We need a palletizing robot arm for plants that stack bags and cartons in shifts. The plants run the robots themselves and repair them with their own fitters, so wearing parts should be ones they can buy anywhere and change with ordinary tools. Plan for 1,000 robots a year.

It carries 110 kg, gripper included, out to 2.4 m from its centre. At 1.5 m out, the tool face has to get from 0.3 m to 1.6 m above the floor. There's a conveyor in front and pallets on both sides, so it must swing through at least 300°, at 130°/s or better, and turn the load at 360°/s. The load stays level within 0.2° everywhere, also when the power fails, and comes back to the same spot within 0.5 mm. Supply is 400 V three-phase, with 3.67 kW average draw. The lines get hosed down, so the whole arm is IP67. The control cabinet stands apart and isn't your job; its cables plug in at the base. With the drives off, a fitter must be able to free any axis without opening a cover. A spare that has stood unpowered for two years must still know its position.

It goes onto floor plates that are already there: four M24 bolts on a 520 mm square, two of them, on a diagonal, being fit bolts with a 25 mm shank. Keep the base, sockets included, within 850 x 1,000 mm and the robot under 1,100 kg, or the plants' hoists can't shift it. Grippers have the ISO 9409-1-125-6-M10 pattern. We have our own welding, turning, milling, gear cutting, sheet metal, paint and assembly, and regular suppliers for forgings, iron, steel and light-alloy castings, mouldings, extrusions, heat treatment, electronics and drives.

# The design

**Reach without a straight arm**

I put the shoulder 742.5 mm above the floor and 260 mm ahead of the swing axis, with a lower arm of 945 mm, an upper arm of 1,025 mm and the tool axis 220 mm ahead of the wrist pivot. Any linkage along these arms locks when they line up, so I stop them at 155° to each other. Shoulder to wrist is then √(945² + 1,025² − 2 × 945 × 1,025 × cos 155°) = 1,923 mm, and the reach 260 + 1,923 + 220 = 2,403 mm. A straight arm would add only 47 mm. At 1.5 m out, with the upper arm raised 20°, the tool face is 1,785 mm up. For 300 mm the lower arm leans 39° forward and the upper arm points 65° down.

**Keeping motors off the arm**

The worst holding case is the lower arm leaning fully forward. I estimate 240 kg at the elbow with the load, and 95 kg for the lower arm: 240 × 9.81 × 0.945 + 95 × 9.81 × 0.45 = 2,640 N m, say 2,700 with the rods. A 20 N m servo through a 177:1 reducer at 85% gives 3,010 N m.

An elbow motor with its reducer weighs about 73 kg. Carried at the elbow it would add 73 × 9.81 × 0.945 = 680 N m and overload the shoulder. So the elbow drive also sits on the shoulder axis, opposite the first. It turns a 372 mm crank, and a rear rod pulls the upper arm's tail. It holds about 1,550 N m, mostly (110 + 35) × 9.81 × 1.025 = 1,460 from load and wrist. Light arms also help the average power.

A gas or spring balancer would unload the shoulder, but it is one more thing to wear out, and the motor holds without it. The price is that a released arm sinks.

For levelling, a powered wrist axis needs another motor, reducer and brake. I use two more parallelograms instead: from a horn on the frame to a link on the elbow axis, and from that link to a lever on the wrist. They hold level with no power. The wrist lever is 300 mm long and set at 40°, so the upper parallelogram stays 20° from folding at both ends of the elbow's travel. The lower one comes within 14° when the arm is tucked back. That is its soft place.

**Four drives**

The 0.5 mm rules out ordinary planetary gearboxes with their backlash. I buy cycloidal reducers, which share the load over a ring of pins.

- Swing: 14 N m, 43 at peak, through 137.5:1 gives 1,630 and 5,000 N m. At full stretch I estimate 1,150 kg m², so 145°/s (2.53 rad/s) takes 2.53 × 1,150 / 5,000 = 0.6 s. The motor turns at 3,320 rpm of its 3,600.
- Shoulder and elbow: 3,000 N m rated and 6,000 at peak each, in reducers rated 3,100. Eighteen M12 12.9 bolts hold each output by friction: 18 × 70 kN × 0.15 × 0.1 m = 19 kN m.
- Tool: 5 N m through 57:1 gives 240 N m, 670 at peak, in a unit rated 410. At 400°/s its motor runs at 3,800 rpm of 4,000.

The peaks exceed the rated torques, so the suppliers must confirm them for starts and stops. They must also confirm the waist bearings' tilting load: 145 × 9.81 × 2.4 = 3.4 kN m from load and wrist, and about half as much again from the arms.

Rod force is highest with the arms open, where crank and rod stand at 157.5°: 6,000 / (0.372 × sin 157.5°) = 42 kN. The 40 x 32 mm rod buckles at about 190 kN.

The arm brakes hold 48 × 177 = 8,500 N m. Six polyurethane blocks end the shoulder and elbow travel; each takes about 900 J against an estimated 860 J. A margin of 5% between estimates proves nothing yet: an overrun at full load and speed must show it, or the blocks must grow. The swing carries ½ × 1,150 × 2.53² = 3.7 kJ, too much for such a block, so a 48 mm mild steel pin bends and is then replaced.

**Iron round a cable**

Base, frame, arms, crank, link and rods are sand castings in ductile iron. Welded boxes would need long seams and bores cut after the metal has moved; at 1,000 a year patterns and cores are worth having. Castings also let the walls grow into the bearing bosses. They mostly get 1.5° of draft, 3 mm of machining stock and bosses that stand 2 mm proud. The wrist housing is A356-T6, as iron there would weigh 2.6 times as much at the end of the arm. Rod pins and stub shafts are turned from 42CrMo4, pinions hobbed from 16MnCr5. Covers are laser-cut sheet.

A harness along the outside of the arms would catch on pallets, so it runs up through the waist and inside them. That sets the swing drive's layout: the motor stands 254 mm behind the axis and drives a hollow gear, leaving a 48.4 mm cable bore. In it and just below, loose fine-stranded cores take the twist, 165° over about 0.3 m. Elbow and wrist turn on separate stub shafts with the cables between them. The slots this needs are the upper arm's most strained places, an estimated 167 MPa at peak torque. I thicken its lower wall there. Every swing strains these corners again, so the stress must still be checked against the fatigue limit of the iron as cast, and wall or corner radius enlarged if it is too high. No air hose is fitted; tapped holes along the arm take the plant's own.

**Building and repairing it**

The base gets its sleeves, bottom plate and waist reducer, then the frame. Lower arm, crank and rear rod go between the frame's cheeks as one unit. The shoulder reducers slide in from outside, followed by flanges and motors. Upper arm, bench-built wrist, link and levelling rods follow. The harness is threaded next, before its contacts go into their plugs, and the covers close last.

Each motor, once unplugged, comes off from outside with four screws; its brake goes with it, so the arm is slung first. Pivot and rod bearings are catalogue sizes, and the rod eyes have grease nipples. Four guarded buttons on the frame's electronics box release the brakes. At the shoulder and elbow a timer must cut this into short pulses, tested at full load, so that an unslung arm comes down in small steps.

**Against the brief**

- Reach: met, 2,403 mm. Payload: the motors hold it; bearings and castings to be tested.
- Tool height at 1.5 m: met, 0.3 to 1.785 m.
- Swing: met, 330° at 145°/s. Load turning: met, 400°/s.
- Level within 0.2°: missed. I estimate 0.05° in mid-range and 0.17° at the top of a stack, but 0.27° with the arm tucked back and raised. It stays level without power. The shoulder's rear stop must move forward until the worst case is under 0.2°; how far is to be worked out, and it costs height near the base.
- 0.5 mm, IP67 and 3.67 kW average: to be tested. The motors suit 400 V.
- Freeing an axis: met, with the cabinet's 24 V on. The arm must be slung first.
- Two years unpowered: to be tested. 7.2 Ah / 0.27 mA would give 3 years, but the current is still to be measured.
- Floor bolts and gripper pattern: met, with four holes on a 520 mm square, two of them on a diagonal sleeved to 25 mm, and six M10 threads on a 125 mm circle.
- Base: met, 730 x 885 mm over bracket bolt and sockets.
- Mass: 925 kg specified. My sum of the pieces is nearer 970, to be weighed; both are under 1,100.
- Wearing parts from anywhere: met for the pivot and rod bearings, most lip seals and the O-rings. The other seals, among them the 48 x 90 x 7 mm one at the elbow fork, must be redrawn to stock sizes. Missed for the pinions, the stop pin and the plastic sealing rings in the rod eyes, which we make, and for the cable harness, battery pack, buffers, reducers and motors, which come from their own suppliers. Each robot comes with drawings of the pin and rings, which any turner can make, though a new pin goes in from below and only with the frame lifted off the base; will the buyer accept the rest as spares from us and those suppliers?
- Repair with ordinary tools: met for motors, pivots and rods. Missed for the bearing between crank and lower arm, which is bedded in retaining compound and sits behind both reducers. The compound must be one that lets go when heated, so that a gas torch and a puller free the bearing once arm and crank, which can't part between the cheeks, are on the bench without cables and buffers; this is to be tried on the first arm.
- 1,000 a year: the processes suit it. The upper arm's far pivot bosses may hold some shrinkage, so first castings get cut up. About 0.5 m of the frame's machined edge needs a file before painting.

**Open points**

The model that follows lacks the brake pulses, the rear stop's new place and the stock sizes for the odd seals. All three hold up its release, as do the fatigue check of the slots, the overrun test, the trial with the heated compound and the buyer's answer on spares.

design.py (build123d, millimetres) builds the pieces and their assembly, and ends with product, the parts list, where each made piece names the folder of its shop programs. Its other words: bodies: what moves as one, the first standing still; joins: how the copies of a body hold; joints: a tree, each at 0 in the pose drawn; loops: pins that close a linkage; couples: gears, screws, belts and cables; order: each copy with the way it comes from, and how far; show: about six seconds of the product at work; stands: false if it is held, hung or bolted down; mounted: what a wall, door or bench holds; carries: the load of its use; yearly: how many are made in a year; spec: the ratings, loads, sizes and flows of such a product; drives: what moves each axis; tools: tool points with their payload; harnesses: wires and cables with their ends, holds and runs, cut to length. Part 1 of 5:

FILE: design.py
"""Four-axis palletizing robot, 110 kg at 2.4 m, with a rod-driven elbow and a wrist kept level by two parallelograms.

The base is drawn upright. Frame, arms, rods and wrist are drawn in side view: X to the rear or along
the link, Y up, Z along the pivots toward the crank side. Their castings part square to Z.
"""

import math
from collections import namedtuple
from functools import cache

from build123d import *


Holes = namedtuple("Holes", "points d depth through", defaults=[False])
Reducer = namedtuple("Reducer", "carrier_r race_r case_r seal plate disc hold pins pin_r pin_d throw module sun planet gear journal cam post bore")
Motor = namedtuple("Motor", "square flat length cover flange pilot screws stator air_gap stack shield front rear brake shaft nose seal o_ring")
Pinion = namedtuple("Pinion", "module teeth tip width shank reach key screw sunk neck", defaults=[0, ()])
Gland = namedtuple("Gland", "thread flats height bundle")
Taper = namedtuple("Taper", "bore outside width cone cup roller rollers angle shoulder")
Pivot = namedtuple("Pivot", "bearing boss ear face cup land seal seal_w nut pilot thread inner")


def polar(radius, angle, about=(0, 0)):
    return about[0] + radius * math.cos(math.radians(angle)), about[1] + radius * math.sin(math.radians(angle))


def ring(radius, count, start=0):
    return [polar(radius, start + 360 * k / count) for k in range(count)]


def corners(x, y):
    return [(x, y), (-x, y), (-x, -y), (x, -y)]


# ---- Axes and pose
NEAR, FAR = SIDES = 1, -1  # the crank's side, the levelling linkage's side
SHOULDER = (-260, 742.5)
LOWER_ARM, UPPER_ARM = 945, 1025
FLANGE_OUT, FLANGE_DROP = 220, 251.5
RANGES = {1: (-165, 165), 2: (-40, 85), 3: (-20, 120), 4: (-300, 300)}
POSE = {1: -90, 2: -40, 3: -20, 4: 0}
ARMS_APART = (25, 155)  # least and greatest angle between the arms
CRANK, CRANK_SET = 372, -2.5  # crank and tail, and their angle to the upper arm
FRONT_LEG = (300, 140)  # wrist lever and front leg of the link
REAR_LEG = (330, 36)  # frame horn and rear leg of the link
LOWER_ANGLE, UPPER_ANGLE = 90 + POSE[2], POSE[3]
CRANK_ANGLE = UPPER_ANGLE + CRANK_SET
ELBOW = polar(LOWER_ARM, LOWER_ANGLE, SHOULDER)
WRIST = polar(-UPPER_ARM, UPPER_ANGLE, ELBOW)
HORN = polar(*REAR_LEG, SHOULDER)
TAIL = polar(CRANK, CRANK_SET)

# ---- Shop sizes
STOCK, DRAFT, LEAD_IN = 3, 1.5, 0.8
CAST_RELIEF = 2  # how far a faced boss stands off the cast skin
CLAMP_D = 9  # holes that hold a casting on the mill
SLIP, TIGHT = 0.04, 0.04  # off a spigot that goes in by hand; off the bore that a bearing is pressed into
PITCH = {4: 0.7, 5: 0.8, 6: 1, 8: 1.25, 10: 1.5, 12: 1.75, 16: 2, 19: 1, 20: 2.5, 25: 1.5, 30: 2, 32: 1.5, 36: 2, 40: 1.5, 50: 1.5, 14: 1.5}
CLEAR = {4: 4.5, 5: 5.5, 6: 6.6, 8: 9, 10: 11, 12: 13.5, 16: 17.5, 20: 22}
HEAD = {4: (7, 3), 5: (8.5, 4), 6: (10, 5), 8: (13, 6), 10: (16, 8), 12: (18, 10), 16: (24, 14), 20: (30, 17)}  # ISO 4762: head, key
SHEET, PLATE_T, GASKET, GASKET_FITTED = 3.04, 4.76, 2, 1.7
CORD, THIN_CORD, SQUEEZED = 3, 2, 0.8  # O-rings, and the depth of their grooves in cords
PLUG_D, PLUG_LENGTH = 14, 12  # oil plugs DIN 908 M14x1.5
MARK = (3.175, 5)  # width and length of the notches that line up across each axis at its zero
MOTOR_BUNDLE, ARM_BUNDLE, TRUNK, SIGNAL_BUNDLE = 14, 12, 14, 7
MOTOR_GLAND, BOX_GLAND, WAIST_GLAND, GLAND_LENGTH = Gland(25, 27, 26, 15), Gland(32, 36, 30, 15), Gland(50, 55, 39, 25), 10

# ---- Reducers: z runs from the output plate to the spur gears
WAIST_GEAR = Reducer(135, 148, 160, 0, 28, 16, 100, 40, 144, 9, 2.4, 2, 48, 45, 14, 30, 46, (105, 36, 20), 80)
ARM_GEAR = Reducer(120, 131, 138, 7, 32, 14, 92, 44, 128, 8, 2, 1.25, 18, 72, 14, 30, 44, (100, 26, 30), 40)
WRIST_GEAR = Reducer(56, 66, 90, 6, 22, 8, 58, 28, 62, 5, 1.4, 1, 24, 48, 8, 12, 22, (42, 18, 12), 24)
CRANK_SPOTS, POST_SPOTS = (30, 150, 270), (90, 210, 330)
CENTRE_TEETH, IDLER_TEETH, IDLER_Z, IDLER_WIDTH = 66, 85, 120, 16
CENTRE_TUBE = (72, 78)  # keeps the waist gear's oil from its hollow
# The waist pinion meshes on one side, with 102 N m of bending at peak; its screw holds the neck shut on the motor's nose up to 180 N m.
WAIST_PINION = Pinion(2, 18, -61, 18, 22, 20, (6, 20, 3.5), (8, 80), 15, (30, -12))
ARM_PINION = Pinion(ARM_GEAR.module, ARM_GEAR.sun, -46, 18, 19, 20, (6, 20, 3.5), (6, 80))
WRIST_PINION = Pinion(WRIST_GEAR.module, WRIST_GEAR.sun, -37, 12, 14, 13, (5, 16, 3), (5, 60))
IDLER_X = WAIST_GEAR.module * (CENTRE_TEETH + IDLER_TEETH) / 2
WAIST_MOTOR_X = IDLER_X + WAIST_GEAR.module * (IDLER_TEETH + WAIST_PINION.teeth) / 2

# ---- Motors: z runs from the flange to the end cover; faces of the 180 and 130 servo frames, 114.3 on 200 and 110 on 145
MAIN_MOTOR = Motor(170, 104, 350, 40, 125, 114.3, Holes(ring(100, 4, 45), 12, 18), 150, 92, (48, 168), 192, (40, 80, 18), (30, 62, 16), (140, 42), 38, 12, (62, 7), 122)
WAIST_MOTOR = MAIN_MOTOR._replace(length=300, stack=(42, 126), shield=142)  # clears the rear rod
WRIST_MOTOR = Motor(130, 74, 175, 50, 12, 110, Holes(ring(72.5, 4, 45), 8, 16), 104, 62, (34, 84), 100, (30, 62, 16), (20, 42, 12), (95, 28), 28, 10, (47, 7), 118)
MOTOR_SPIGOT, FRONT_BEARING_Z = 4, 5
CONNECTION_BOX, MOTOR_COVER_SCREWS, MOTOR_COVER_SINK = (116, 44), Holes(ring(71, 4, 22.5), 5, 13), (9.5, 5)  # under the main motors' covers
BOXED_SOCKETS_Y, BOXED_SOCKETS = 36, {"power": (0, "Mega-Fit 2x3"), "brake": (-20, "Micro-Fit 2x2"), "resolver": (20, "Micro-Fit 2x4")}
WRIST_SOCKETS = {"power": (0, "M17 7", 21), "brake": (-21, "M8 4", 11), "resolver": (23, "M12 8", 15)}
SOCKET_Z, SOCKET_TILT, SOCKET_OUT = 34, 28, 14
WRIST_MOTOR_RIBS, MOTOR_RATING_RECESS = [((-14, 118), (26, 22)), ((30, 118), (26, 22))], ((0, 72), 32, 56)

# ---- Base
BASE_H, BASE_R, BASE_WALL, BASE_DECK, BASE_PARTING = 175, 348, 14, 146, 10
FOOT_HALF, FOOT_WIDTH, FOOT_TOP, PAD_D = 360, 236, 32, 130
DECK_RIBS, DECK_RIB = 20, (106, 14, 8)
ANCHORS = corners(260, 260)  # M24 floor bolts; those in the two sleeves are fit bolts to DIN 609, with a 25 shank
ANCHOR_D, ANCHOR_SPOT, SLEEVE_D, SLEEVE_BORE, SLEEVE_H = 30, (60, 1.5), 45, 25, 15
HOOD_W, HOOD_END, HOOD_MID, HOOD_WINDOW = 240, 490, 86, (176, 88)
WAIST_FLANGE_R, WAIST_FLANGE_T, WAIST_SINK = 205, 20, 5
BASE_SEAT = [(310, 10), (286, 42)]
BASE_SCREWS = Holes(ring(186, 16, 11.25), 12, 24)
PLATE_SIZE = (214, 126)
PLATE_SCREWS = Holes(corners(98, 54) + [(0, 54), (0, -54)], 6, 12)
BASE_RIM_Z, BOTTOM_SCREW_COUNT = 9, 30  # the milled rim that the bottom plate seals on
BRACKET_T, BRACKET_H, BRACKET_Y, BRACKET_WING, BRACKET_TOE = 6.35, 136, (-312, -232), -170, -202
BRACKET_SCREW = Holes([(-224, -291)], 20, FOOT_TOP, True)
BRACKET_BOLT = ((BRACKET_Y[0] + BRACKET_WING) / 2, 76)
BASE_POST, BASE_CLIP, SIGNAL_CLIP = ((0, 264), 152, 24), (-60, 92), (56, 92)  # they face the connector window
EARTH_Z, EARTH_PAD, EARTH_SCREWS = 118, (92, 17), Holes([(15 * (k - 2.5), 0) for k in range(6)], 6, 13)  # faced and masked; a screw for each conductor
POWER_SOCKET_X, SIGNAL_SOCKET_X, POWER_CUT, SIGNAL_CUT = -30, 55, (66, 36), 24
POWER_SOCKET_SCREWS, SIGNAL_SOCKET_SCREWS = corners(41.5, 16), corners(14, 14)

# ---- Frame
FRAME_BOTTOM, DECK_TOP, FLOOR_TOP, NECK_R, TABLE_R = 325, 350, 365, 172, 198
CHEEK_IN, CHEEK_OUT, CHEEK_R = 150, 225, 192
OUTPUT_FACE, CASE_FLANGE = 115, (165, 75, 97)  # carrier face from the middle; radius, from, to
CHEEK_SEAT = [(340, CHEEK_OUT - OUTPUT_FACE - CASE_FLANGE[1]), (2 * ARM_GEAR.case_r, CHEEK_OUT - CHEEK_IN + 1)]
CHEEK_SCREWS = Holes(ring(152, 16, 11.25), 12, 25)
LIFT_EYE, LIFT_EYE_D, LIFT_EAR_OUT = (-440, 855), 34, 180
CHEEK_PAD, PAD_TOP = ((-296, 923), 84, 60), {NEAR: 950, FAR: 925}  # the lower levelling rod sweeps over the far pad
RATING_RECESS, RIM_BOSS = ((-258, 503), 130, 70), (polar(181, 90, SHOULDER), 11)
FRAME_SEAT = [(120, 6), (CENTRE_TUBE[0], FLOOR_TOP - FRAME_BOTTOM + 1)]
FRAME_SCREWS = Holes([polar(120, side * (48 + 24 * k)) for side in SIDES for k in range(6)], 16, 31)
FRAME_SCREW_SINK, GUIDE_SINK, DECK_SEAT, DECK_FACE_D = (26, 17), (112, 3), [(MAIN_MOTOR.pilot, 6), (60, 26)], 228
FRAME_CLAMPS, CLAMP_RECESS = [(x, side * y) for x, y in ((-132, 88), (120, 45)) for side in SIDES], (28, 7)
GUIDE_SCREWS = Holes(ring(47, 3), 6, 14)
GUIDE_LENGTH, GUIDE_BORE, GUIDE_FLANGE, GUIDE_THREAD = 212, 48.4, 6, 14  # its flange lies on bare metal, and bonds the waist gland to the frame
GUIDE_ORING, GUIDE_ORING_Z = 67, -46
# The mild steel stop pin takes the 3.7 kJ of an overrun of axis 1 by bending some 36 degrees, at 7.4 kN m at most, and is then replaced.
STOP_R, STOP_D, STOP_TIP, STOP_LUG = 275, 48, 196, (84, 50, 235)
STOP_SOCKET, STOP_BOSS, STOP_GROOVE = (STOP_D, 90), (60, 428), (STOP_D - 4, 38, 50)  # the socket's mouth then bears 215 kN, 120 MPa on its land
STOP_CHIN, STOP_SCREW_OUT = (172, 176), 70  # the boss under the nose, and its set screw's mouth from the pin's axis
ROOT_FILLET, HEEL_FILLET, HEEL_END = 12, 60, 58  # where the cheeks stand on the turntable
NEAR_SLOT, FAR_WINDOW = ((-207, 441), 142, 44), ((-222, 488), 150, 64)
BOX_AT, BOX_SIZE, BOX_RIM, BOX_FLOOR, BOX_FACE = (22, 512), (236, 256), 19, 168, 290  # electronics box
COVER_SIZE = (228, 248)
COVER_SCREWS = Holes(corners(101, 111) + [(105, 0), (-105, 0), (0, 115), (0, -115)], 6, 12)
BOARD_SIZE, BOARD_CORNER, BOARD_OFFSET, BOARD_HOLES, STANDOFF = (160, 64, 1.6), 3, 68, corners(74, 26), 10
GLANDS, GLAND_SPOT, BATTERY_AT, BATTERY = [(0, 0), (52, 0)], (44, 1.5), (-74, 0), (26, 54)
BUTTONS, BUTTON_D, BUTTON_TRAVEL, BUTTON_DEPTH = [(-76, 54 - 36 * k) for k in range(4)], 19, 2.5, 30  # brake release, axis 1 on top
CLIP_POSTS = {1: (135, 105, 480), 2: (-205, 112, 478), 3: (28, -165, 480)}  # cable clips on the floor
HARNESS_BRACKET_Y, BREAKOUT_Z, ARM_CLIP = 16, 423, (-165, 548, 35)
BRACKET_SCREWS = Holes([(-155, 50), (-80, 50)], 6, 12)
FLANGE_R, FLANGE_RIM, FLANGE_BOSS, FLANGE_ROOM, FLANGE_SINK = 167, 26, (125, 43), (114, 16), (20, 13)  # motor flange
FLANGE_PLUGS = Holes(ring(104, 2, 90), PLUG_D, FLANGE_BOSS[1] - FLANGE_ROOM[1], True)

# ---- End stops: polyurethane blocks (width, length, height)
# On the forward stop the loaded arm rests with 22 kN, 3.8 MPa; an overrun at full speed brings 860 J.
# Squeezed by 40% under a flat striker, each of the six blocks takes 900 J.
DAMPER, DAMPER_FLOOR, DAMPER_SCREWS = (76, 76, 45), 8, Holes([(0, 22), (0, -22)], 6, 15)
STRIKER_OUT, STRIKER_REACH, STRIKER_T, STRIKER_LEVERS = 146, 151, 30, (-120, 145)  # on the front and rear edges of the lower arm's foot
FINGER_ANGLE, FINGER_BACK, FINGER_LEVER = 90 - RANGES[3][1] - CRANK_SET, 97, 180  # the crank's striker stands upright at the end of axis 3
# Two blocks are sunk into the lower arm's back, clear of the rear rod. The flats that meet them, each by its normal, reach and lever:
NECK_STRIKER, FOLD_DAMPER_Z = (90 + ARMS_APART[0] - CRANK_SET, -93, -188), 27  # on the crank, as the elbow folds
TAIL_STRIKER, TAIL_DAMPER_Z = (90 + ARMS_APART[1], -103, 229), -28  # under the upper arm's tail, as it opens
DAMPER_LUGS = [((-410, 522, 22), -165), ((0, 815, 34), -198), ((-289, 494, 36), 205)]  # the tail of each lug, and its root in the cheek
# The stop block is bolted on once the crank is between the cheeks. Its dowel takes the blow of 95 kN, with 300 MPa of shear and 190 of bearing;
# the screws, set to 140 kN together, take the 110 kN that would tip it.
STOP_BLOCK, STOP_BLOCK_AT, STOP_BLOCK_SEAT = (76.2, 70, 76.2), (-303, 920), 148
STOP_BLOCK_WALL, STOP_BLOCK_FOOT, STOP_BLOCK_FILLET = 25, 33, 3
STOP_BLOCK_SCREWS, STOP_BLOCK_DOWEL = Holes([(0, 16), (0, -16)], 12, 28), Holes([(-20, 0)], 20, 25)

# ---- Lower arm and crank; rows are x, rear edge, front edge, half width
LOWER_ROWS = [(120, -62, 128, 100), (260, -56, 127, 103), (420, -48, 120, 108), (560, -50, 115, 112),
              (700, -62, 107, 119), (810, -71, 95, 128), (LOWER_ARM, -68, 69, 140)]
LOWER_WALL, LOWER_ROOM, CROTCH, LOWER_WINDOW = 10, (165, 720), (690, 760), ((546, 35), 236, 62, -6)
CROTCH_WALL, FORK_ROOT = 22, (82, 12)  # the side walls thicken into the ears: half the room between them there, and their slope
FOOT_R, FOOT_IN, FOOT_OUT, FOOT_END, FOOT_EDGES = 150, 75, 120, 142, (85, -65)
SUPPORT, SUPPORT_PLATE = (90, 140, 24), 30  # ball bearing 6018
CARRIER_SEAT = [(2 * ARM_GEAR.carrier_r, FOOT_OUT - OUTPUT_FACE)]
# The reducers place arm and crank. The bearing's outer ring floats until both are bolted, and is then bedded in retaining compound.
SUPPORT_SEAT = [(SUPPORT[1] + 0.2, SUPPORT[2] + 1), (128, SUPPORT_PLATE + 1)]
LOWER_CLIP = (480, 32, -20)
LOWER_POST = ((LOWER_CLIP[0], LOWER_CLIP[1] + 8), 50, 32)  # carries the clip
FOOT_RELIEF, DAMPER_WALL = (219, 65), 22  # the step behind the near cheek that passes the stop block, and the wall under a damper
LOWER_CLAMPS, CRANK_CLAMPS, LINK_CLAMPS = [(450, 32), (452, 57), (640, 13), (642, 38)], [(204, -62), (228, -58), (-62, 30), (-62, -30)], [(120, 90), (-112, 92), (0, -70)]
# The crank's neck is solid, 120 x 75, and reaches across the plane of the rear rod.
CRANK_WEB, CRANK_NECK, CRANK_BELLY, CRANK_THROAT, CRANK_FILLET, CRANK_CORED = (34, 65), -10, -144, 60, 6, 164
CRANK_EAR_OUT = 61  # the far ear's cast face, which swings past the frame's rear damper lug

# ---- Upper arm; rows are x, lower edge, upper edge, half width
UPPER_ROWS = [(-UPPER_ARM, -49, 49, 56), (-950, -44, 68, 58), (-780, -27, 90, 62), (-580, -7, 118, 66), (-390, 12, 141, 70),
              (-220, 26, 159, 75), (-120, 6, 167, 78), (-20, -48, 172, 80), (90, -8, 166, 78), (165, 8, 140, 73),
              (230, 12, 84, 68), (290, -14, 48, 65), (CRANK, -58, 30, 63)]
UPPER_WALL, UPPER_ROOM, TAIL_BOSS = 9, (-985, 190), ((252, 56), 21)
# The lower wall thickens where the cable slots cut it; rows are x, thickness
UPPER_FLOOR = [(UPPER_ROOM[0], 18), (-860, UPPER_WALL), (-350, UPPER_WALL), (-220, 15), (-90, 15), (90, 24), (UPPER_ROOM[1], 13)]
ELBOW_SLOT_R, WRIST_SLOT_R = 32, 16  # the slots' corners, which each swing of the waist strains
UPPER_WINDOWS = [((-888, 21), 122, 44, 7), ((-632, 56), 132, 44, 7), ((-96, 107), 205, 46, 4)]
LOAD_HOLES = [(-785, 63), (-785, 23), (-722, 73), (-722, 33), (-310, 117), (-310, 77), (-243, 127), (-243, 87)]  # M10 for customer equipment
UPPER_CLIP = (-625, 47, -20)
UPPER_POST = ((UPPER_CLIP[0], UPPER_CLIP[1] + 8), 48, 30)  # carries the clip

# ---- Pivots: half widths of boss, fork inside, fork outside and cup shoulder
TAPER_30210, TAPER_32008 = Taper(50, 90, 21.75, 20, 17, 9.4, 20, 14, 80), Taper(40, 68, 19, 19, 14.5, 6.6, 22, 12, 60)
CAGE_ROOM = 3  # free depth behind a cup, within its shoulder; a 30210 asks for a shoulder of 79 to 83
KM5, KM8, KM10 = (25, 38, 7), (40, 58, 9), (50, 70, 11)  # locknuts to DIN 981
ELBOW_PIVOT = Pivot(TAPER_30210, 85, 89, 146, 104, 55, 72, 8, KM10, (40, 20), 36, 38)
WRIST_PIVOT = Pivot(TAPER_32008, 62, 66, 112, 80, 45, 60, 7, KM8, (33, 15), 30, 24)
ELBOW_R, WRIST_R, CAP_T = 76, 56, 5
LINK_HUB, LINK_HUB_R, LINK_SEAL, LINK_CONE, LINK_SHOULDER = (149, 215), 50, (48, 7), 161, 45
LINK_BOSS, LINK_BEAD = ((-74, 6), 42), (7, 2.5)  # a round boss beside the hub, and a bead along the front leg: its half width and height
SEAL_LEAD = 4.5  # each lip passes clear over the locknut's thread and rides up a cone of this length, under 30 degrees, onto its ground land
ROD_BEARING, ROD_EYE, ROD_SECTION = (40, 80, 23), (52, 25), (40, 32)  # 22208; eye radius and half width
FORK_IN, FORK_OUT, FORK_R, FORK_BOSS_R, ROD_PIN_D, ROD_PIN_FLANGE = 30, 68, 54, 45, 50, (84, 6)
FORK_FACE_D, HORN_FACE_D, LEVER_FACE_D, RING_PLAY = 87, 55, 72, 0.3  # faces that the sealing rings run on
ROD_PIN_SCREWS = Holes(ring(34, 2), 6, 14)
EYE_WALL = 24  # as cast
ROD_CLAMP_D, ROD_CLAMP_OFF, ROD_CLAMP_SIDE = 6.6, 72, 11
CUP_FLOOR, CUP_SINK = 44, (17, 11)
LEVEL_BEARING, LEVEL_EYE, LEVEL_SECTION = (25, 52, 18), (42, 17), (40, 20)  # 22205
LEVEL_PLANE, LEVEL_GAP, LEVEL_SHOULDER, LUG_T, LEVEL_PIN_D, LEVEL_PIN_FLANGE = 167, 4, 6, 25, 32, (60, 4)
LOWER_ROD_BOW = 45  # clears the far cheek and the link's hub while the dampers give
LOWER_ROD_SECTION = (60, 28)  # deeper than the straight rod's, because the bow bends it
LEVEL_PIN_SCREWS = Holes(ring(23, 2, 90), 6, 14)
LUG_IN, LEVER_IN = LEVEL_PLANE + LEVEL_EYE[1] + LEVEL_GAP, LEVEL_PLANE - LEVEL_EYE[1] - LEVEL_GAP
CIRCLIPS = {52: (2, 55, 2.15), 68: (2.5, 71, 2.65), 80: (2.5, 83.5, 2.65)}  # DIN 472: thickness, groove diameter and width
ROD_SEALS, LEVEL_SEAL = {NEAR: (ROD_PIN_D, ROD_BEARING[1], 8), FAR: (ROD_PIN_D, 72, 8)}, (LEVEL_PIN_D, 42, 4)  # lip seals on the pins
ROD_RECESS, LEVEL_RECESS = (92, 2), (66, 1.5)  # the sealing rings are pressed into these
NIPPLE_THREAD, GREASE_WAY = Holes([(0, 0)], 6, 7), 3  # at the end of each eye, over the bearing's grease groove
ROD_SEAT = [(ROD_BEARING[1] - TIGHT, ROD_EYE[1] + ROD_BEARING[2] / 2), (ROD_SEALS[FAR][1], 2 * ROD_EYE[1] + 1)]
LEVEL_SEAT = [(LEVEL_BEARING[1] - TIGHT, 2 * LEVEL_EYE[1] - LEVEL_SHOULDER), (LEVEL_SEAL[1], 2 * LEVEL_EYE[1] + 1)]
LUG_SEAT = [(LEVEL_PIN_D, LUG_T + 0.5)]

# ---- Wrist: heights from the pivot
WRIST_RING_R, WRIST_COLLAR_R, WRIST_RING_TOP, WRIST_RING_BOTTOM, WRIST_OUTPUT = 107, 91, -115, -150, -211
WRIST_SEAT = [(144, 6), (126, 14), (WRIST_MOTOR.pilot, WRIST_RING_TOP - WRIST_RING_BOTTOM + STOCK + 1)]
WRIST_SCREWS, WRIST_SCREW_SINK = Holes(ring(81, 12), 8, 22), 9
# A bridge keeps the fork from twisting under the lever's pull. Its tongue holds the cables' clip within the arm's nose: its place, slope and side
WRIST_CLIP, BRIDGE_T, BRIDGE_BACK, BRIDGE_W, BRIDGE_FILLET = ((-36, -20), 44, -6), 40, 44, 40, 5
TONGUE_T, TONGUE_HALF, TONGUE_TIP = 14, 17, 12
WRIST_CLIP_THREAD = Holes([(0, 0)], 6, TONGUE_T, True)
PLUG_THREAD, PLUG_SPOT = Holes([(0, 0)], PLUG_D, 15), 21
FILLER_ANGLE, FILLER_Y, FILLER_BOSS, FILLER_WAY, FILLER_PLUG = 15, -130, 32, (8, 56), 10  # oil filler between two case screws
TOOL_D, TOOL_H, TOOL_RECESS, TOOL_DOWEL = 160, 44.5, (80, 8), Holes([(62.5, 0)], 10, 14)  # ISO 9409-1-125-6-M10
TOOL_THREADS = Holes(ring(62.5, 6, 30), 10, 18)
WRIST_GEAR_TURN = 30  # sets the flange's screws to either side of its oil drain
OUTPUT_THREADS, TOOL_SCREWS = (Holes(ring(30, 6, turn), 10, 17) for turn in (0, WRIST_GEAR_TURN))
OUTPUT_DOWELS, FLANGE_DOWELS = (Holes([polar(44, post + turn) for post in POST_SPOTS[:2]], 10, 12) for turn in (0, WRIST_GEAR_TURN))
# The pilot centres the tool flange, and its screws grip with 1300 N m; the dowels clock it, each in a radial slot of this length and width
DOWEL_SLOT = (FLANGE_DOWELS.d + 4, FLANGE_DOWELS.d + 0.06)
TOOL_SCREW_SINK, TOOL_ORING = (17.5, 19.5), 34
SYNC_PLATE, SYNC_ANGLE, SYNC_R, SYNC_Z, SYNC_HOLES = (24, 38, 1.52), 255 - WRIST_GEAR_TURN, 89, 24, [(0, 11), (0, -7)]


# ---- Outlines and bodies

UP = (Align.CENTER, Align.CENTER, Align.MIN)
DOWN = (Align.CENTER, Align.CENTER, Align.MAX)


def belt(*circles):
    """The outline that runs anticlockwise round circles (x, y, r); a negative radius is a hollow curve."""
    normals = [math.degrees(math.atan2(b[1] - a[1], b[0] - a[0]) - math.acos((a[2] - b[2]) / math.dist(a[:2], b[:2])))
               for a, b in zip(circles, circles[1:] + circles[:1])]
    with BuildSketch() as outline:
        with BuildLine():
            for k, (*centre, r) in enumerate(circles):
                come, go, (*onward, next_r) = normals[k - 1], normals[k], circles[(k + 1) % len(circles)]
                turn = (go - come) % 360 if r > 0 else -((come - go) % 360)
                ThreePointArc(polar(r, come, centre), polar(r, come + turn / 2, centre), polar(r, go, centre))
                Line(polar(r, go, centre), polar(next_r, go, onward))
        make_face()
    return outline.face()


def panel(centre, length, width, angle=0, corner=None):
    """A rounded rectangle; without a corner radius, a slot."""
    with BuildSketch() as outline, Locations(centre):
        if corner:
            RectangleRounded(length, width, corner, rotation=angle)
        else:
            SlotOverall(length, width, rotation=angle)
    return outline.face()


def disc(centre, radius):
    with BuildSketch() as outline, Locations(centre):
        Circle(radius)
    return outline.face()


def slab(outline, root, top, edge=0, draft=DRAFT):
    """An outline drawn from root to top along Z, with draft and a rounded far edge."""
    with BuildPart() as body:
        extrude(outline, abs(top - root), taper=draft)
        if edge:
            fillet(body.faces().sort_by(Axis.Z)[-1].edges(), edge)
        if top < root:
            mirror(about=Plane.XY, mode=Mode.REPLACE)
    return Pos(0, 0, root) * body.part


def pillow(outline, low, high, edge=0, parting=0):
    """An outline drawn both ways from the parting."""
    return slab(outline, parting, low, edge) + slab(outline, parting, high, edge)


def waisted(outline, low, high, parting=0):
    """A hole drawn from both faces to the parting."""
    return slab(outline, low, parting) + slab(outline, high, parting)


def row_at(rows, x):
    """The row at x, on curves through the given rows that never overshoot them."""
    rates = [[(v - u) / (b[0] - a[0]) for u, v in zip(a, b)] for a, b in zip(rows, rows[1:])]
    slopes = [rates[0], *([2 * p * q / (p + q) if p * q > 0 else 0 for p, q in zip(a, b)] for a, b in zip(rates, rates[1:])), rates[-1]]
    k = sum(row[0] < x for row in rows[1:-1])
    step = rows[k + 1][0] - rows[k][0]
    t = (x - rows[k][0]) / step
    return [(1 + 2 * t) * (1 - t) ** 2 * a + t * (1 - t) ** 2 * step * p + t * t * (3 - 2 * t) * b + t * t * (t - 1) * step * q
            for a, b, p, q in zip(rows[k], rows[k + 1], slopes[k], slopes[k + 1])]


def beam(rows, corner, span=None, wall=0, floor=()):
    """A box beam lofted along X, with rounded corners and draft from its middle; with a wall, the room inside. A floor gives the lower wall in rows."""
    start, end = span or (rows[0][0], rows[-1][0])
    count = round((end - start) / 56)
    with BuildPart() as body:
        for k in range(count + 1):
            x, low, high, half = row = row_at(rows, start + (end - start) * k / count)
            slope = [b - a for a, b in zip(row_at(rows, x - 1), row)]
            below = row_at(floor, x)[1] if floor else wall
            low, high, half = low + below * math.hypot(1, slope[1]), high - wall * math.hypot(1, slope[2]), half - wall
            lean = half * math.tan(math.radians(2 * DRAFT))
            with BuildSketch(Plane.YZ.offset(x)) as section:
                Polygon((low, 0), (low + lean, -half), (high - lean, -half), (high, 0), (high - lean, half), (low + lean, half), align=None)
                fillet(section.vertices().filter_by(lambda v: abs(v.Y) > 1), corner - wall)
        loft()
    return body.part


def steps(start, *lands, ends=LEAD_IN):
    """A turned contour (r, z) from lands (diameter, up to z); ends breaks both ends, negative in a bore."""
    points, z = [], start
    for d, to in lands:
        points += [(d / 2, z), (d / 2, to)]
        z = to
    (r0, z0), (r1, z1), cut = points[0], points[-1], abs(ends)
    return [(r0 - ends, z0), (r0, z0 + cut), *points[1:-1], (r1, z1 - cut), (r1 - ends, z1)] if ends else points


def turned(outside, inside=None):
    """A body of revolution between an outer and an inner contour, both rising in z."""
    inside = inside or [(0, outside[0][1]), (0, outside[-1][1])]
    with BuildPart() as body:
        with BuildSketch(Plane.XZ):
            Polygon(*outside, *inside[::-1], align=None)
        revolve(axis=Axis.Z)
    return body.part


def tube(bore, outside, start, end):
    return turned(steps(start, (outside, end), ends=0), steps(start, (bore, end), ends=0))


def gear(module, teeth, start, width, phase=0, backlash=0.1):
    """A 20 degree involute spur gear with a tooth at the angle phase."""
    pitch = module * teeth / 2
    base, root, tip = pitch * math.cos(math.radians(20)), pitch - 1.25 * module, pitch + module

    def half_tooth(r):
        pressure = math.acos(min(base / r, 1))
        thickness = (math.pi * module / 2 - backlash) / (2 * pitch)
        return math.degrees(thickness + math.tan(math.radians(20)) - math.radians(20) - math.tan(pressure) + pressure)

    foot = max(base, root)
    radii = (foot, (foot + tip) / 2, tip)
    edges = []
    for k in range(teeth):
        mid, after = phase + 360 * k / teeth, phase + 360 * (k + 1) / teeth
        rise, fall = ([polar(r, mid + side * half_tooth(r)) for r in radii] for side in (-1, 1))
        floor = [polar(root, mid + half_tooth(foot)), polar(root, after - half_tooth(foot))] if foot > root else []
        gap = [fall[0], *floor, polar(foot, after - half_tooth(foot))]
        edges += [Edge.make_three_point_arc(*rise), Edge.make_line(rise[-1], fall[-1]), Edge.make_three_point_arc(*fall[::-1])]
        edges += [Edge.make_line(a, b) for a, b in zip(gap, gap[1:])]
    return Pos(0, 0, start) * Solid.extrude(Face(Wire(edges)), (0, 0, width))


def meshing(teeth, phase, direction, mate_teeth):
    """The phase of the gear that meshes with this one from the given direction."""
    return direction + 180 + (180 + (direction - phase) * teeth) / mate_teeth


# ---- Faces to work from, and machined features; each cuts into the part that is being built

def flank(side, distance, at=(0, 0)):
    """The face square to the pivots that looks to one side."""
    return Plane((*at, side * distance), (side, 0, 0), (0, 0, side))


def level(height, x=0, up=1):
    """A level face of a piece drawn in side view."""
    return Plane((x, height, 0), (1, 0, 0), (0, up, 0))


def edgewise(at, angle, z=0):
    """A face on the rim of a piece drawn in side view."""
    return Plane((*at, z), (0, 0, 1), (*polar(1, angle), 0))


def beside(plane, point):
    return Plane(plane.from_local_coords((*point, 0)), plane.x_dir, plane.z_dir)


def cut(plane, shape, points=((0, 0),)):
    add([plane * Pos(point) * shape for point in points], mode=Mode.SUBTRACT)


def facing_boss(plane, d):
    """The cast boss that a spot face of diameter d cleans up."""
    return plane * slab(disc((0, 0), d / 2 - 1.5), -CAST_RELIEF - 1, STOCK)


def spot_face(plane, d, stock=STOCK):
    cut(plane, Solid.make_cylinder(d / 2, stock + 1))


def seat(plane, lands):
    """A stepped bore of lands (diameter, depth) with a lead-in."""
    contour = steps(0, *lands, ends=0)
    (r, _), rest = contour[0], contour[1:]
    cut(plane, turned([(r, -z) for r, z in [(r + LEAD_IN + 0.5, -0.5), (r, LEAD_IN), *rest]][::-1]))


def groove(plane, bore, depth):
    """A circlip's groove whose far wall lies at depth."""
    _, d, width = CIRCLIPS[bore]
    cut(plane.offset(-depth), Solid.make_cylinder(d / 2, width))


def drill(plane, points, d, depth):
    cut(plane.offset(-depth), Solid.make_cylinder(d / 2, depth + 1), points)


def core_depth(holes):
    return holes.depth + 2 * PITCH[holes.d]


def tap(plane, holes):
    """Tapped holes: a blind one ends in its core hole and the drill's point."""
    if holes.through:
        return drill(plane, holes.points, holes.d, holes.depth + 1)
    r, core, deep = holes.d / 2, round(holes.d - PITCH[holes.d], 1) / 2, core_depth(holes)
    point = core / math.tan(math.radians(59))
    cut(plane, turned([(core, -deep), (core, -holes.depth), (r, -holes.depth), (r, 1)], [(0, -deep - point), (0, 1)]), holes.points)


def dowel_hole(plane, dowels):
    for point in dowels.points:
        seat(beside(plane, point), [(dowels.d, dowels.depth)])


def mark(plane, radius, *angles):
    """Zero notches in the rim of a face."""
    drill(plane, [polar(radius, angle) for angle in angles], *MARK)


def one(d, depth, through=False):
    return Holes([(0, 0)], d, depth, through)


def carrier_bolts(turn=0):
    """Six bolts through each post of a shoulder carrier."""
    radius, _, spread = ARM_GEAR.post
    return Holes([polar(radius, post - turn + spread * (k / 2.5 - 1)) for post in POST_SPOTS for k in range(6)], 12, OUTPUT_FACE - FOOT_IN, True)


def ear_seat(pivot):
    """The seats of the bearing's cup and of the seal, each with its shoulder; behind the cup, a recess where the seal's bore is too narrow for the cage."""
    bearing, cup = pivot.bearing, pivot.face - pivot.cup
    recess = [(bearing.shoulder, cup + CAGE_ROOM)] if bearing.shoulder > pivot.seal else []
    return [(bearing.outside - TIGHT, cup), *recess, (pivot.seal, pivot.face - seal_stop(pivot)), (ear_bore(pivot), pivot.face - pivot.ear + 1)]


def seal_stop(pivot):
    return pivot.cup - SEAL_LEAD - pivot.seal_w


def ear_bore(pivot):
    return pivot.seal - 6


def clip_reach(d):
    """From a P-clip's bundle to its screw."""
    return d / 2 + 9


def clip_height(d):
    return d / 2 + 3


CLIP_THREAD = one(6, 13)


# ---- Base

BASE_TOP = Plane.XY.offset(BASE_H)
FOOT_FACE, RIM_FACE = Plane.XY.offset(FOOT_TOP), flank(FAR, -BASE_RIM_Z)
HOOD_FACE = Plane((0, HOOD_END, HOOD_MID), (-1, 0, 0), (0, 1, 0))
BASE_CLIP_FACE, SIGNAL_CLIP_FACE, EARTH_FACE = (Plane((x, BASE_POST[0][1] + BASE_POST[2] / 2 + proud, z), along, (0, 1, 0)) for (x, z), proud, along in (
    (BASE_CLIP, 0, (0, 0, 1)), (SIGNAL_CLIP, 0, (-1, 0, 0)), ((0, EARTH_Z), CAST_RELIEF, (1, 0, 0))))
FACED_ANCHORS = ANCHORS[:2] + ANCHORS[3:]  # the third bolt's head lies on the foot bracket
BASE_CORED = BASE_SEAT[-1][0] - 4 * STOCK
SLEEVE_FACES, SLEEVE_SEAT = [flank(FAR, 0, anchor) for anchor in ANCHORS[1::2]], [(SLEEVE_D, SLEEVE_H + 0.5)]
DRUM_ROOM, HOOD_ROOM = disc((0, 0), BASE_R - BASE_WALL), panel((0, 360), HOOD_W - 2 * BASE_WALL, 210, corner=14)
NICHE_WALLS = [*(panel(polar(372, angle), 198, 216, angle, 44) for angle in range(45, 360, 90)), panel((0, -350), 172, 116, corner=30)]


@cache
def base_mouth(grow):
    """The outline of the base's open underside, so much larger."""
    with BuildSketch() as mouth:
        add([DRUM_ROOM, HOOD_ROOM])
        add(NICHE_WALLS, mode=Mode.SUBTRACT)
        if grow:
            offset(amount=grow)
    return mouth.face()


def base_rim(stock=0):
    """The raised land round the open underside."""
    with BuildPart() as rim:
        with BuildSketch(Plane.XY.offset(BASE_RIM_Z - stock)):
            add([offset(room, BASE_WALL, mode=Mode.PRIVATE) for room in (DRUM_ROOM, HOOD_ROOM)])
            add([base_mouth(0), *(offset(wall, -BASE_WALL, mode=Mode.PRIVATE) for wall in NICHE_WALLS)], mode=Mode.SUBTRACT)
        extrude(amount=BASE_PARTING - BASE_RIM_Z + stock)
    return rim.part


RIM_LINE = base_mouth(BASE_WALL / 2).outer_wire()
RIM_START = RIM_LINE.param_at_point(RIM_LINE.edges().sort_by(Axis.Y)[-1] @ 0.5)
BOTTOM_SCREWS = Holes([tuple(RIM_LINE @ ((RIM_START + k / BOTTOM_SCREW_COUNT) % 1))[:2] for k in range(BOTTOM_SCREW_COUNT)], 5, 11)


@cache
def base_room():
    with BuildPart() as room:
        add(slab(DRUM_ROOM, BASE_PARTING, BASE_DECK, 10, 3))
        add(slab(HOOD_ROOM, BASE_PARTING, BASE_DECK - 2, 8))
        add([slab(wall, BASE_PARTING, BASE_H, draft=-DRAFT) for wall in NICHE_WALLS], mode=Mode.SUBTRACT)
        add(slab(disc((0, 0), WAIST_FLANGE_R + 12), BASE_H, BASE_H - BASE_SEAT[-1][1] + 1, 5), mode=Mode.SUBTRACT)
        add(slab(panel(*BASE_POST, corner=6), BASE_H, BASE_CLIP[1] - 30, 3, 0), mode=Mode.SUBTRACT)
        add(EARTH_FACE * slab(panel((0, 0), *EARTH_PAD), -CAST_RELIEF - 1, STOCK), mode=Mode.SUBTRACT)
        add(slab(disc((0, 0), BASE_CORED / 2), BASE_DECK - 20, BASE_H + 30))
        extrude(HOOD_FACE.offset(STOCK + 8) * panel((0, 0), *HOOD_WINDOW, corner=14), -60)
    return room.part


@cache
def base_body():
    tip, half = FOOT_HALF * math.sqrt(2), FOOT_WIDTH / 2
    with BuildPart() as foot:
        for z, reach, inset in ((BASE_PARTING, 392, 6), (BASE_H - 15, 340, 14)):
            with BuildSketch(Plane.XY.offset(z)), Locations(((reach + 240) / 2, 0)):
                RectangleRounded(reach - 240, FOOT_WIDTH - inset, 10)
        loft(ruled=True)
        fillet(foot.faces().sort_by(Axis.Z)[-1].edges(), 6)
        with BuildSketch(mode=Mode.PRIVATE) as sole:
            Polygon((250, -half), (tip - half, -half), (tip, 0), (tip - half, half), (250, half), align=None)
            fillet(sole.vertices(), 16)
        add(slab(sole.face(), BASE_PARTING, FOOT_TOP, 3))
        add(slab(disc((math.hypot(*ANCHORS[0]), 0), PAD_D / 2), BASE_PARTING, -STOCK))
    with BuildPart() as base:
        add(slab(disc((0, 0), BASE_R), BASE_PARTING, BASE_H - 9, 16, 3))
        add(slab(disc((0, 0), WAIST_FLANGE_R + 14), BASE_H - 12, BASE_H + STOCK, draft=30))
        add(slab(panel((0, HOOD_END - 96), HOOD_W, 202, corner=12), BASE_PARTING, BASE_H - 14, 8, 1.1))
        add(slab(panel((0, STOP_R), *STOP_LUG[:2], corner=10), BASE_DECK, STOP_LUG[2], 5))
        with PolarLocations(WAIST_FLANGE_R + 10 + DECK_RIB[0] / 2, DECK_RIBS, 180 / DECK_RIBS):
            add(slab(panel((0, 0), *DECK_RIB[:2]), BASE_H - 10, BASE_H - 9 + DECK_RIB[2], 3, 8))
        with PolarLocations(0, 4, 45):
            add(foot.part)
            add(slab(panel((385, 0), 200, 196, corner=36), BASE_H, FOOT_TOP, 8), mode=Mode.SUBTRACT)
        add(slab(panel((0, -352), 152, 100, corner=22), BASE_H, 52, 12), mode=Mode.SUBTRACT)
    return base.part


def make_base():
    with BuildPart() as base:
        add([base_body(), base_rim()])
        add(base_room(), mode=Mode.SUBTRACT)
        split(bisect_by=Plane.XY)
        split(bisect_by=HOOD_FACE, keep=Keep.BOTTOM)
        spot_face(BASE_TOP, 2 * WAIST_FLANGE_R + 30)
        seat(BASE_TOP, BASE_SEAT)
        tap(BASE_TOP, BASE_SCREWS)
        drill(FOOT_FACE, FACED_ANCHORS, *ANCHOR_SPOT)
        drill(FOOT_FACE, ANCHORS, ANCHOR_D, FOOT_TOP + 1)
        for face in SLEEVE_FACES:
            seat(face, SLEEVE_SEAT)
        tap(FOOT_FACE, BRACKET_SCREW)
        tap(HOOD_FACE, PLATE_SCREWS)
        tap(BASE_CLIP_FACE, CLIP_THREAD)
        tap(SIGNAL_CLIP_FACE, CLIP_THREAD)
        extrude(EARTH_FACE * panel((0, 0), *EARTH_PAD), STOCK + 1, mode=Mode.SUBTRACT)
        tap(EARTH_FACE, EARTH_SCREWS)
        tap(RIM_FACE, BOTTOM_SCREWS)
    return base.part


# ---- Frame

def damper_face(pivot, normal, reach, lever, z):
    """The seat of a damper that a face, so far from a pivot, meets 1 mm past the end of its range."""
    return edgewise(polar(lever, normal + 90, polar(reach + DAMPER[2] + 1, normal, pivot)), normal + 180, z)


DAMPER_Z = STRIKER_OUT - DAMPER[0] / 2
FRAME_DAMPERS = [*(damper_face(SHOULDER, 90 + end + edge, STRIKER_REACH, lever, -DAMPER_Z) for end, edge, lever in zip(RANGES[2][::-1], FOOT_EDGES, STRIKER_LEVERS)),
                 damper_face(SHOULDER, RANGES[3][0] + CRANK_SET + FINGER_ANGLE - 90, FINGER_BACK, FINGER_LEVER, DAMPER_Z)]
STOP_BLOCK_FACE = flank(FAR, -STOP_BLOCK_SEAT, STOP_BLOCK_AT)
POST_FACES = {1: Plane((CLIP_POSTS[1][0], CLIP_POSTS[1][2], -CLIP_POSTS[1][1]), (1, 0, 1), (0, 1, 0)),
              2: Plane((CLIP_POSTS[2][0], CLIP_POSTS[2][2], -CLIP_POSTS[2][1]), (-3, 0, 1), (0, 1, 0)),
              3: Plane((CLIP_POSTS[3][0], CLIP_POSTS[3][2], -CLIP_POSTS[3][1]), (-1, 0, 0), (0, 1, 0))}
BOX_INSIDE = flank(FAR, BOX_FLOOR, BOX_AT)
STANDOFFS = Holes([(x, y + side * BOARD_OFFSET) for side in SIDES for x, y in BOARD_HOLES], 4, 9.5)
BATTERY_THREAD = Holes([(BATTERY_AT[0] + clip_reach(BATTERY[0]), BATTERY_AT[1])], 6, 10)
GLAND_FACE = BOX_INSIDE.offset(-GLAND_SPOT[1])
STOP_SCREW_FACE = edgewise((-STOP_R - STOP_SCREW_OUT, FRAME_BOTTOM + sum(STOP_GROOVE[1:]) / 2), 180)
STOP_SCREW = one(10, STOP_SCREW_OUT - STOP_D / 2 + 3, True)
RIM_BOSS_FACE, RIM_BOSS_THREAD = flank(NEAR, CHEEK_OUT, RIM_BOSS[0]), one(8, 14)
FRAME_FACES = level(FRAME_BOTTOM, up=-1), level(FLOOR_TOP), level(DECK_TOP, WAIST_MOTOR_X), flank(FAR, LUG_IN + LUG_T, HORN)
DECK_SCREWS = MAIN_MOTOR.screws._replace(depth=DECK_TOP - FRAME_BOTTOM, through=True)
GLAND_THREADS = Holes(GLANDS, BOX_GLAND.thread, BOX_FLOOR - CHEEK_IN, True)
HORN_OUT, HORN_BACK = 221, flank(NEAR, -LUG_IN, HORN)


def box_room():
    return slab(panel(BOX_AT, *(size - 2 * BOX_RIM - 5 for size in BOX_SIZE), corner=18), -BOX_FACE - 30, -BOX_FLOOR, 6)


def cheek_windows(side):
    """The cored reducer bore and the window below it."""
    window = panel(*NEAR_SLOT) if side == NEAR else panel(*FAR_WINDOW, corner=20)
    return [slab(outline, side * CHEEK_IN, side * (CHEEK_OUT + 25)) for outline in (disc(SHOULDER, ARM_GEAR.case_r - STOCK), window)]


@cache
def cheek():
    inner = belt((*SHOULDER, CHEEK_R), (-408, 456, 24), (-240, 385, 40), (-20, 385, 40), (-45, 600, 45))
    outer = belt((*SHOULDER, CHEEK_R - 6), (-330, 440, 22), (-236, 430, 34), (-62, 426, 34), (-72, 594, 42))
    with BuildPart() as body:
        loft([Pos(0, 0, CHEEK_IN) * inner, Pos(0, 0, CHEEK_OUT) * outer], ruled=True)
        fillet(body.faces().sort_by(Axis.Z)[-1].edges(), 12)
        add(slab(belt((*LIFT_EYE, 37), (-392, 620, 34), (*SHOULDER, CHEEK_R - 8)), CHEEK_IN, LIFT_EAR_OUT, 8))
        add(slab(panel(*CHEEK_PAD, corner=10), CHEEK_IN, LIFT_EAR_OUT - 4, 3))
        add(slab(panel((-186, 474), 270, 128, corner=24), CHEEK_IN, CHEEK_OUT - 24, 10), mode=Mode.SUBTRACT)
    return body.part

@cache
def frame_floor():
    """Turntable, motor deck and the nose that ties the cheeks together."""
    plan = level(0)
    with BuildPart() as floor:
        add(plan * turned([(NECK_R, FRAME_BOTTOM - STOCK), (NECK_R, FRAME_BOTTOM + 5), (TABLE_R, FLOOR_TOP - 9), (TABLE_R, FLOOR_TOP)]))
        add(plan * slab(belt((0, 0, 146), (WAIST_MOTOR_X, 0, 112)), DECK_TOP + STOCK, FRAME_BOTTOM - STOCK, 8))
        add(plan * slab(disc((WAIST_MOTOR_X, 0), DECK_FACE_D / 2 + 8), FLOOR_TOP + 1, DECK_TOP + STOCK, 5), mode=Mode.SUBTRACT)
        nose = belt((-418, 442, 11), (-250, 365, 26), (-130, 348, 14), (-200, 415, -52))
        extrude(nose, CHEEK_IN, both=True)
        chin = plan * slab(panel((-STOP_R + 8, 0), *STOP_CHIN, corner=66), FLOOR_TOP + 35, FRAME_BOTTOM - STOCK, 8, 18)
        add(split(chin, edgewise((-250, FLOOR_TOP), 68), Keep.BOTTOM, mode=Mode.PRIVATE))
        add(plan * slab(disc((-STOP_R, 0), STOP_BOSS[0]), FLOOR_TOP - 6, STOP_BOSS[1], 6, 11))
        add(plan * slab(disc((-STOP_R, 0), STOP_D / 2 - STOCK), FRAME_BOTTOM - STOCK, FRAME_BOTTOM + STOP_SOCKET[1] - STOCK, 4, 1), mode=Mode.SUBTRACT)
        add([plan * slab(disc(at, CLAMP_RECESS[0] / 2), FRAME_BOTTOM - STOCK, FRAME_BOTTOM + CLAMP_RECESS[1]) for at in FRAME_CLAMPS], mode=Mode.SUBTRACT)
        add([plan * slab(disc(at, FRAME_SCREW_SINK[0] / 2 + 3), FLOOR_TOP, FLOOR_TOP - FRAME_SCREW_SINK[1] + 2) for at in FRAME_SCREWS.points], mode=Mode.SUBTRACT)
        for face in POST_FACES.values():
            add(face * slab(panel((-8, 0), 52, 32, corner=12), DECK_TOP - 4 - face.origin.Y, 0, 3))
    return floor.part


def cheek_roots():
    """A fillet along each cheek; behind the near one a heel that sweeps down to the turntable's rim, and under the electronics box a solid one."""
    low, curb, top, inner = FLOOR_TOP - 8, FLOOR_TOP + 32, CLIP_POSTS[3][2], CHEEK_IN - ROOT_FILLET - 1
    with BuildPart() as roots:
        with BuildSketch(Plane.XY.offset(inner)) as heel:
            Polygon((-TABLE_R, low), (TABLE_R, low), (TABLE_R, FLOOR_TOP), (HEEL_END + 20, FLOOR_TOP), (HEEL_END, top), (6, top), (0, top + 40), (-45, top + 40),
                    (-45, curb), (-TABLE_R, curb), align=None)
            fillet(heel.vertices().sort_by_distance((HEEL_END, FLOOR_TOP, 0))[0], HEEL_FILLET)
            fillet(heel.vertices().sort_by_distance((0, top, 0))[0], ROOT_FILLET)
        extrude(amount=TABLE_R)
        with Locations((0, low, -inner)):
            Box(2 * TABLE_R, curb - low, TABLE_R, align=(Align.CENTER, Align.MIN, Align.MAX))
        with BuildSketch(Plane.YZ), Locations((FLOOR_TOP, 0)):
            RectangleRounded(TABLE_R, 2 * CHEEK_IN, ROOT_FILLET, align=(Align.MIN, Align.CENTER))
        extrude(amount=TABLE_R, both=True, mode=Mode.SUBTRACT)
        add(level(0) * turned([(TABLE_R, low), (TABLE_R, low + 36), (TABLE_R - 14, top), (CHEEK_IN + 4, top + 38)]), mode=Mode.INTERSECT)
    return roots.part


@cache
def frame_casting():
    with BuildPart() as frame:
        add(cheek())
        mirror(about=Plane.XY)
        add(frame_floor())
        add(cheek_roots())
        add(slab(panel(BOX_AT, *BOX_SIZE, corner=24), -CHEEK_IN, -BOX_FACE - STOCK, draft=1.1))
        add(slab(belt((*HORN, 42), (-150, 820, 70), (-60, 625, 25), (60, 622, 26)), -LUG_IN - CAST_RELIEF, -HORN_OUT, 8))
        add(facing_boss(HORN_BACK, HORN_FACE_D))
        add(slab(belt((-25, 835, 36), (-140, 800, 60), (-55, 622, 20), (45, 620, 22)), -CHEEK_IN, -LUG_IN - 10))
        for face, (tail, root) in zip(FRAME_DAMPERS, DAMPER_LUGS):
            ends = [(*tuple(face.from_local_coords((0, side * (DAMPER[1] / 2 - 1), -5)))[:2], 5) for side in SIDES]
            add(slab(belt(*ends, tail), root, math.copysign(STRIKER_OUT - DAMPER[0] - 3, root), 3, 0))
        add(slab(panel((STOP_BLOCK_AT[0], STOP_BLOCK_AT[1] - 2), STOP_BLOCK[0] - 7, STOP_BLOCK[1] - 6, corner=9), CHEEK_IN + 1, STOP_BLOCK_SEAT - CAST_RELIEF))
        add(slab(panel(*RATING_RECESS, corner=16), CHEEK_OUT + 1, CHEEK_OUT - CAST_RELIEF, draft=30), mode=Mode.SUBTRACT)
        add(slab(disc(*RIM_BOSS), CHEEK_OUT - 30, CHEEK_OUT, 2))
        add([box_room(), *cheek_windows(NEAR), *cheek_windows(FAR)], mode=Mode.SUBTRACT)
    return frame.part


def make_frame():
    under, floor, deck, horn = FRAME_FACES
    with BuildPart() as frame:
        add(frame_casting())
        split(bisect_by=under, keep=Keep.BOTTOM)
        split(bisect_by=flank(FAR, BOX_FACE), keep=Keep.BOTTOM)
        seat(under, FRAME_SEAT)
        seat(beside(under, (-STOP_R, 0)), [STOP_SOCKET])
        tap(STOP_SCREW_FACE, STOP_SCREW)
        drill(floor, FRAME_SCREWS.points, CLEAR[FRAME_SCREWS.d], FLOOR_TOP - FRAME_BOTTOM)
        drill(floor, FRAME_SCREWS.points, *FRAME_SCREW_SINK)
        drill(floor, FRAME_CLAMPS, CLAMP_D, FLOOR_TOP - FRAME_BOTTOM)
        drill(floor, [(0, 0)], *GUIDE_SINK)
        seat(floor.offset(-GUIDE_SINK[1]), [(CENTRE_TUBE[0], 2)])
        tap(floor.offset(-GUIDE_SINK[1]), GUIDE_SCREWS)
        tap(floor, BRACKET_SCREWS)
        spot_face(deck, DECK_FACE_D)
        seat(deck, DECK_SEAT)
        tap(deck, DECK_SCREWS)
        for side in SIDES:
            with Locations((CHEEK_PAD[0][0], PAD_TOP[side], side * CHEEK_IN)):
                Box(3 * CHEEK_PAD[1], 40, 80, align=(Align.CENTER, Align.MIN, Align.CENTER), mode=Mode.SUBTRACT)
            seat(flank(side, CHEEK_OUT, SHOULDER), CHEEK_SEAT)
            tap(flank(side, CHEEK_OUT - CHEEK_SEAT[0][1], SHOULDER), CHEEK_SCREWS)
            for mouth in (flank(side, LIFT_EAR_OUT, LIFT_EYE), flank(side, -CHEEK_IN, LIFT_EYE)):
                seat(mouth, [(LIFT_EYE_D, LIFT_EAR_OUT - CHEEK_IN - 2)])
        spot_face(horn, LEVEL_PIN_FLANGE[0] + 4, HORN_OUT - LUG_IN - LUG_T)
        spot_face(HORN_BACK, HORN_FACE_D)
        seat(horn, LUG_SEAT)
        tap(horn, LEVEL_PIN_SCREWS)
        tap(flank(FAR, BOX_FACE, BOX_AT), COVER_SCREWS)
        drill(BOX_INSIDE, GLANDS, *GLAND_SPOT)
        for holes in (STANDOFFS, BATTERY_THREAD, GLAND_THREADS):
            tap(BOX_INSIDE, holes)
        for face in FRAME_DAMPERS:
            tap(face, DAMPER_SCREWS)
        for face in POST_FACES.values():
            tap(face, CLIP_THREAD)
        tap(RIM_BOSS_FACE, RIM_BOSS_THREAD)
        spot_face(STOP_BLOCK_FACE, math.hypot(*STOP_BLOCK[:2]))
        tap(STOP_BLOCK_FACE, STOP_BLOCK_SCREWS)
        dowel_hole(STOP_BLOCK_FACE, STOP_BLOCK_DOWEL._replace(depth=STOP_BLOCK_DOWEL.depth + 1))
    return frame.part


def make_stop_block():
    corner = STOP_BLOCK_WALL - STOP_BLOCK[0] / 2, 0, STOP_BLOCK_FOOT
    with BuildPart() as block:
        Box(*STOP_BLOCK, align=UP)
        with Locations(corner):
            Box(*STOP_BLOCK, align=(Align.MIN, Align.CENTER, Align.MIN), mode=Mode.SUBTRACT)
        fillet(block.edges().sort_by_distance(corner)[0], STOP_BLOCK_FILLET)
        drill(Plane.XY.offset(STOP_BLOCK_FOOT), STOP_BLOCK_SCREWS.points, CLEAR[STOP_BLOCK_SCREWS.d], STOP_BLOCK_FOOT)
        dowel_hole(Plane.XY.rotated((180, 0, 0)), STOP_BLOCK_DOWEL._replace(d=STOP_BLOCK_DOWEL.d - TIGHT))
    return block.part


# ---- Lower arm and crank

LOWER_CLIP_FACE, UPPER_CLIP_FACE = (Plane((x, y + clip_reach(ARM_BUNDLE), z), (0, 1, 0), (0, 0, 1)) for x, y, z in (LOWER_CLIP, UPPER_CLIP))
FOLD_DAMPER = damper_face((0, 0), 90, *NECK_STRIKER[1:], FOLD_DAMPER_Z)
TAIL_DAMPER = damper_face((LOWER_ARM, 0), 90, *TAIL_STRIKER[1:], TAIL_DAMPER_Z)
FOOT_HUB_R, CRANK_HUB_R, FOOT_MARK, CRANK_MARK = ARM_GEAR.case_r - 2, ARM_GEAR.case_r - 3, 90, 180 - CRANK_SET
FOOT_CORED = 110


def behind(face, depth, length):
    """The outline of a pad behind a face on the rim."""
    return panel(tuple(face.offset(-depth / 2).origin)[:2], depth, length, math.degrees(math.atan2(face.z_dir.Y, face.z_dir.X)), 4)


@cache
def lower_arm_openings():
    """The window, the damper's seat, the fork's gap and the gap between the foot plates."""
    front, rear = CROTCH
    return [slab(panel(*LOWER_WINDOW, corner=22), 70, 150),
            slab(behind(TAIL_DAMPER.offset(20), 20, DAMPER[1] + 20), *(TAIL_DAMPER_Z + side * (DAMPER[0] / 2 + 6) for side in SIDES), draft=0),
            pillow(belt((front + 12, 130, 19), (rear + 32, -100, 19), (1040, -100, 20), (1040, 130, 20)), -ELBOW_PIVOT.ear, ELBOW_PIVOT.ear, 14),
            slab(panel((FOOT_END - 165, 15), 340, 400, corner=20), 0, -FOOT_IN)]
